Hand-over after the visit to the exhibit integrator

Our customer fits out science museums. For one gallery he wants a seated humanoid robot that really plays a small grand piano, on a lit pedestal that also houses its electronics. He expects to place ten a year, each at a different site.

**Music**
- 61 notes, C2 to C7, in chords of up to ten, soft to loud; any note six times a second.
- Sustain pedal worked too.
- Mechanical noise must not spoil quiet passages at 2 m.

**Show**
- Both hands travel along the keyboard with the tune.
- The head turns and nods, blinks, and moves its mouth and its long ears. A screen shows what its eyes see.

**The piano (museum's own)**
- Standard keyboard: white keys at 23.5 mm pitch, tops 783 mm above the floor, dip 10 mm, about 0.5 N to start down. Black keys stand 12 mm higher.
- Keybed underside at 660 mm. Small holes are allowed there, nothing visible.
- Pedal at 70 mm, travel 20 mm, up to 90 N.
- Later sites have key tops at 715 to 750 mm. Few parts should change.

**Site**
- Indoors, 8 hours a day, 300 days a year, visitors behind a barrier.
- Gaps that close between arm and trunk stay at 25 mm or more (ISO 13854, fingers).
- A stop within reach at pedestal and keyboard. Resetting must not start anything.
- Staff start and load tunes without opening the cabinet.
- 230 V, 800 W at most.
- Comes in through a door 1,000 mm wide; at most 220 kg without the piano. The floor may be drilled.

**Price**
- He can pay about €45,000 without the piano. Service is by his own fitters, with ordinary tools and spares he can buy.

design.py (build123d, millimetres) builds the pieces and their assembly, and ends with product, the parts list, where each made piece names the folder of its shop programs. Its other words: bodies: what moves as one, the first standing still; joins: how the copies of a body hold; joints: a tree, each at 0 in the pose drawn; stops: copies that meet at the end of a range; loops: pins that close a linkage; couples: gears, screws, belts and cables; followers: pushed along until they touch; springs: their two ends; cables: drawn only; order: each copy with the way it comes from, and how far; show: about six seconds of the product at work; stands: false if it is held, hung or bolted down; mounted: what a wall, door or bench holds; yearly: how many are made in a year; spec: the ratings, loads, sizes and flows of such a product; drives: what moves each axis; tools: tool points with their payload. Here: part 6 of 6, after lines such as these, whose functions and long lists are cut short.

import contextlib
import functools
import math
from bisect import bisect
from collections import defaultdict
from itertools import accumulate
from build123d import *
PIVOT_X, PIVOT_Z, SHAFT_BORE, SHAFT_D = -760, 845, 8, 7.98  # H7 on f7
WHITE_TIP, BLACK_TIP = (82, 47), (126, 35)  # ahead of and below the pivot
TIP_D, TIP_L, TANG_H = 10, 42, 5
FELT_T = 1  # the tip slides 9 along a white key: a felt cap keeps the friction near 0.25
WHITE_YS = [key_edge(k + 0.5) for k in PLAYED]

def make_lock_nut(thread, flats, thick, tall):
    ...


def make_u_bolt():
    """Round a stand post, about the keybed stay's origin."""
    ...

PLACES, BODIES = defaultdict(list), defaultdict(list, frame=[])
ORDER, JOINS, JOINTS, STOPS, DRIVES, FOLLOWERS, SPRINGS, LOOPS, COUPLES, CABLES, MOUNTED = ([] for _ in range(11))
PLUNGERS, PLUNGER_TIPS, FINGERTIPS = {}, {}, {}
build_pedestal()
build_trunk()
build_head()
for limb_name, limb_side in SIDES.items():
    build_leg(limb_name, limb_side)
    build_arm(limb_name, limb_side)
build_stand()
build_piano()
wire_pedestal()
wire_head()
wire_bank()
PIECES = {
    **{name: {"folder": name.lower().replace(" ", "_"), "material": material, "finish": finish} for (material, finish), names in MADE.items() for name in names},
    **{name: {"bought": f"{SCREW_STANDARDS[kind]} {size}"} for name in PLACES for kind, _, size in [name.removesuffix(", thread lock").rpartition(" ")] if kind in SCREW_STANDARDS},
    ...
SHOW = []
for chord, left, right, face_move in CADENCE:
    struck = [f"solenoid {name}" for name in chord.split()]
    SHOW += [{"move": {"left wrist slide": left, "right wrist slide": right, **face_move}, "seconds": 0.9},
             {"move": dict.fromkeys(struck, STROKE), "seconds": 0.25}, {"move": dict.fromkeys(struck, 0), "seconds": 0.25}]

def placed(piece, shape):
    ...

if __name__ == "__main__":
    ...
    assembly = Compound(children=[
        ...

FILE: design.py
        *placed("U-bolt", make_u_bolt()),  # U-bolt
        *placed("Lock nut M6", make_lock_nut(6, 10, 5.2, 7)),  # Lock nut M6
    ])

product = {
    "name": "Piano-playing humanoid robot",
    "yearly": 10,
    "pieces": PIECES,
    "bodies": dict(BODIES),
    "joins": JOINS,
    "joints": JOINTS,
    "stops": STOPS,
    "loops": LOOPS,
    "couples": COUPLES,
    "followers": FOLLOWERS,
    "springs": SPRINGS,
    "drives": DRIVES,
    "tools": [{"on": FINGERTIPS[WHITE_YS[14]], "at": [PIVOT_X - WHITE_TIP[0], WHITE_YS[14], PIVOT_Z - WHITE_TIP[1] - TIP_D / 2 - FELT_T], "payload_kg": 0}],  # middle C
    # 230 V, 3.5 A: inlet with switch and slow 6.3 A fuse -> both supplies (three cores, 7 mm, on fully insulated receptacles). Floor plate, door and backplate each have an earth wire.
    # 24 V, 25 A, solenoid supply: through the fuse terminals the safety relay (1 A), computer (2 A), fan and light strip (2 A); the rest through pole 1 of the contactor, then the fuse terminals:
    #   four 10 A fuses, hose 1 -> four finger boards (a pair of 1.5 mm2 each) -> a MOSFET with its own 20 kHz pulse width and a twin lead for each of 61 finger solenoids.
    #     Spring and plunger ask 0.42 N at a white finger's rod and 0.34 N at a black one's, so they leave their stops at 0.75 and 0.67 A.
    #     A strike takes 0.95 A at the softest, 1.2 A (1.08 N at rest) for 60 ms at middle loudness and 2 A at most; then 0.45 A (2.4 W of the coil's 4.8) holds the key. Each board sums every coil's heat,
    #     plays softer (0.95 A at least) before that passes 4.8 W, and keeps under 10 A; the score keeps all four under 16 A, and under 11 A while the pedal pulls in;
    #   10 A fuse, hose 1 -> pedal driver -> pedal solenoid (1 mm2), with a three-core lead back from its position sensor. A spare finger channel's pulse width sets the depth, and the driver
    #     ramps there at 100 mm/s: 5.1 A for a pedal of 60 N at the top, falling to 2.5 A (19 W) for 100 N at the bottom, 9 J each way; 8 A at most.
    #     One change a second takes 29 W of the coil's 48, and the driver limits the mean to 32 W;
    #   5 A fuse, hose 3 -> home sensors, and by the chains (0.5 mm2) the two wrist motors (2 A, driver and encoder built in). Step, direction and enable go out, alarm and home come back.
    # 6 V, 17 A, servo supply: through pole 2 of the contactor the control board (20 A fuse) -> seven servos, each with its own driver, potentiometer and fuse:
    #   turn, nod and ears 3.5 A at most (4 A fuse, 10 A socket, 0.5 mm2, 5 A plug in the head); eyelids and mouth 0.8 A (1 A fuse, 3 A socket).
    #   A fourth core brings each ear's position back. Diodes keep USB from feeding this rail.
    # Signals: computer -> control board and both eye cameras by USB; control board -> hose 2 -> finger boards by RS-485 and a blanking line; the last outlet takes the 120 ohm end plug.
    # Two stop buttons in series (pedestal; beam, by hose 2) open both channels of the safety relay. It drops the contactor and so all drives, and opens the control board's run input,
    #   which halts the score, blanks the fingers and disables wrists and servos. The reset button outside closes it again only if the contactor's mirror contact has closed.
    #   That starts nothing: the finger boards wake with all outputs off, and wait for a new start. No axis has a brake; a spring carries the head.
    # The green start button under the reset button closes a digital input of the computer, which homes the wrists and plays; a second press ends the tune.
    #   The Ethernet socket under it takes the museum's touch screen or a laptop, to choose and load tunes with the door locked.
    # Only the plus leads are switched and fused; each minus lead runs beside its plus lead, past those units
    "cables": CABLES,
    "order": ORDER,
    "show": SHOW,
    "stands": False,  # feet, floor discs and pedal bracket are anchored to the floor; the piano stands on its castors, and the pins of the stand's two stays keep it in place
    "mounted": MOUNTED,
    "spec": {"grams": 194000, "volts": 230, "watts": 800},
}
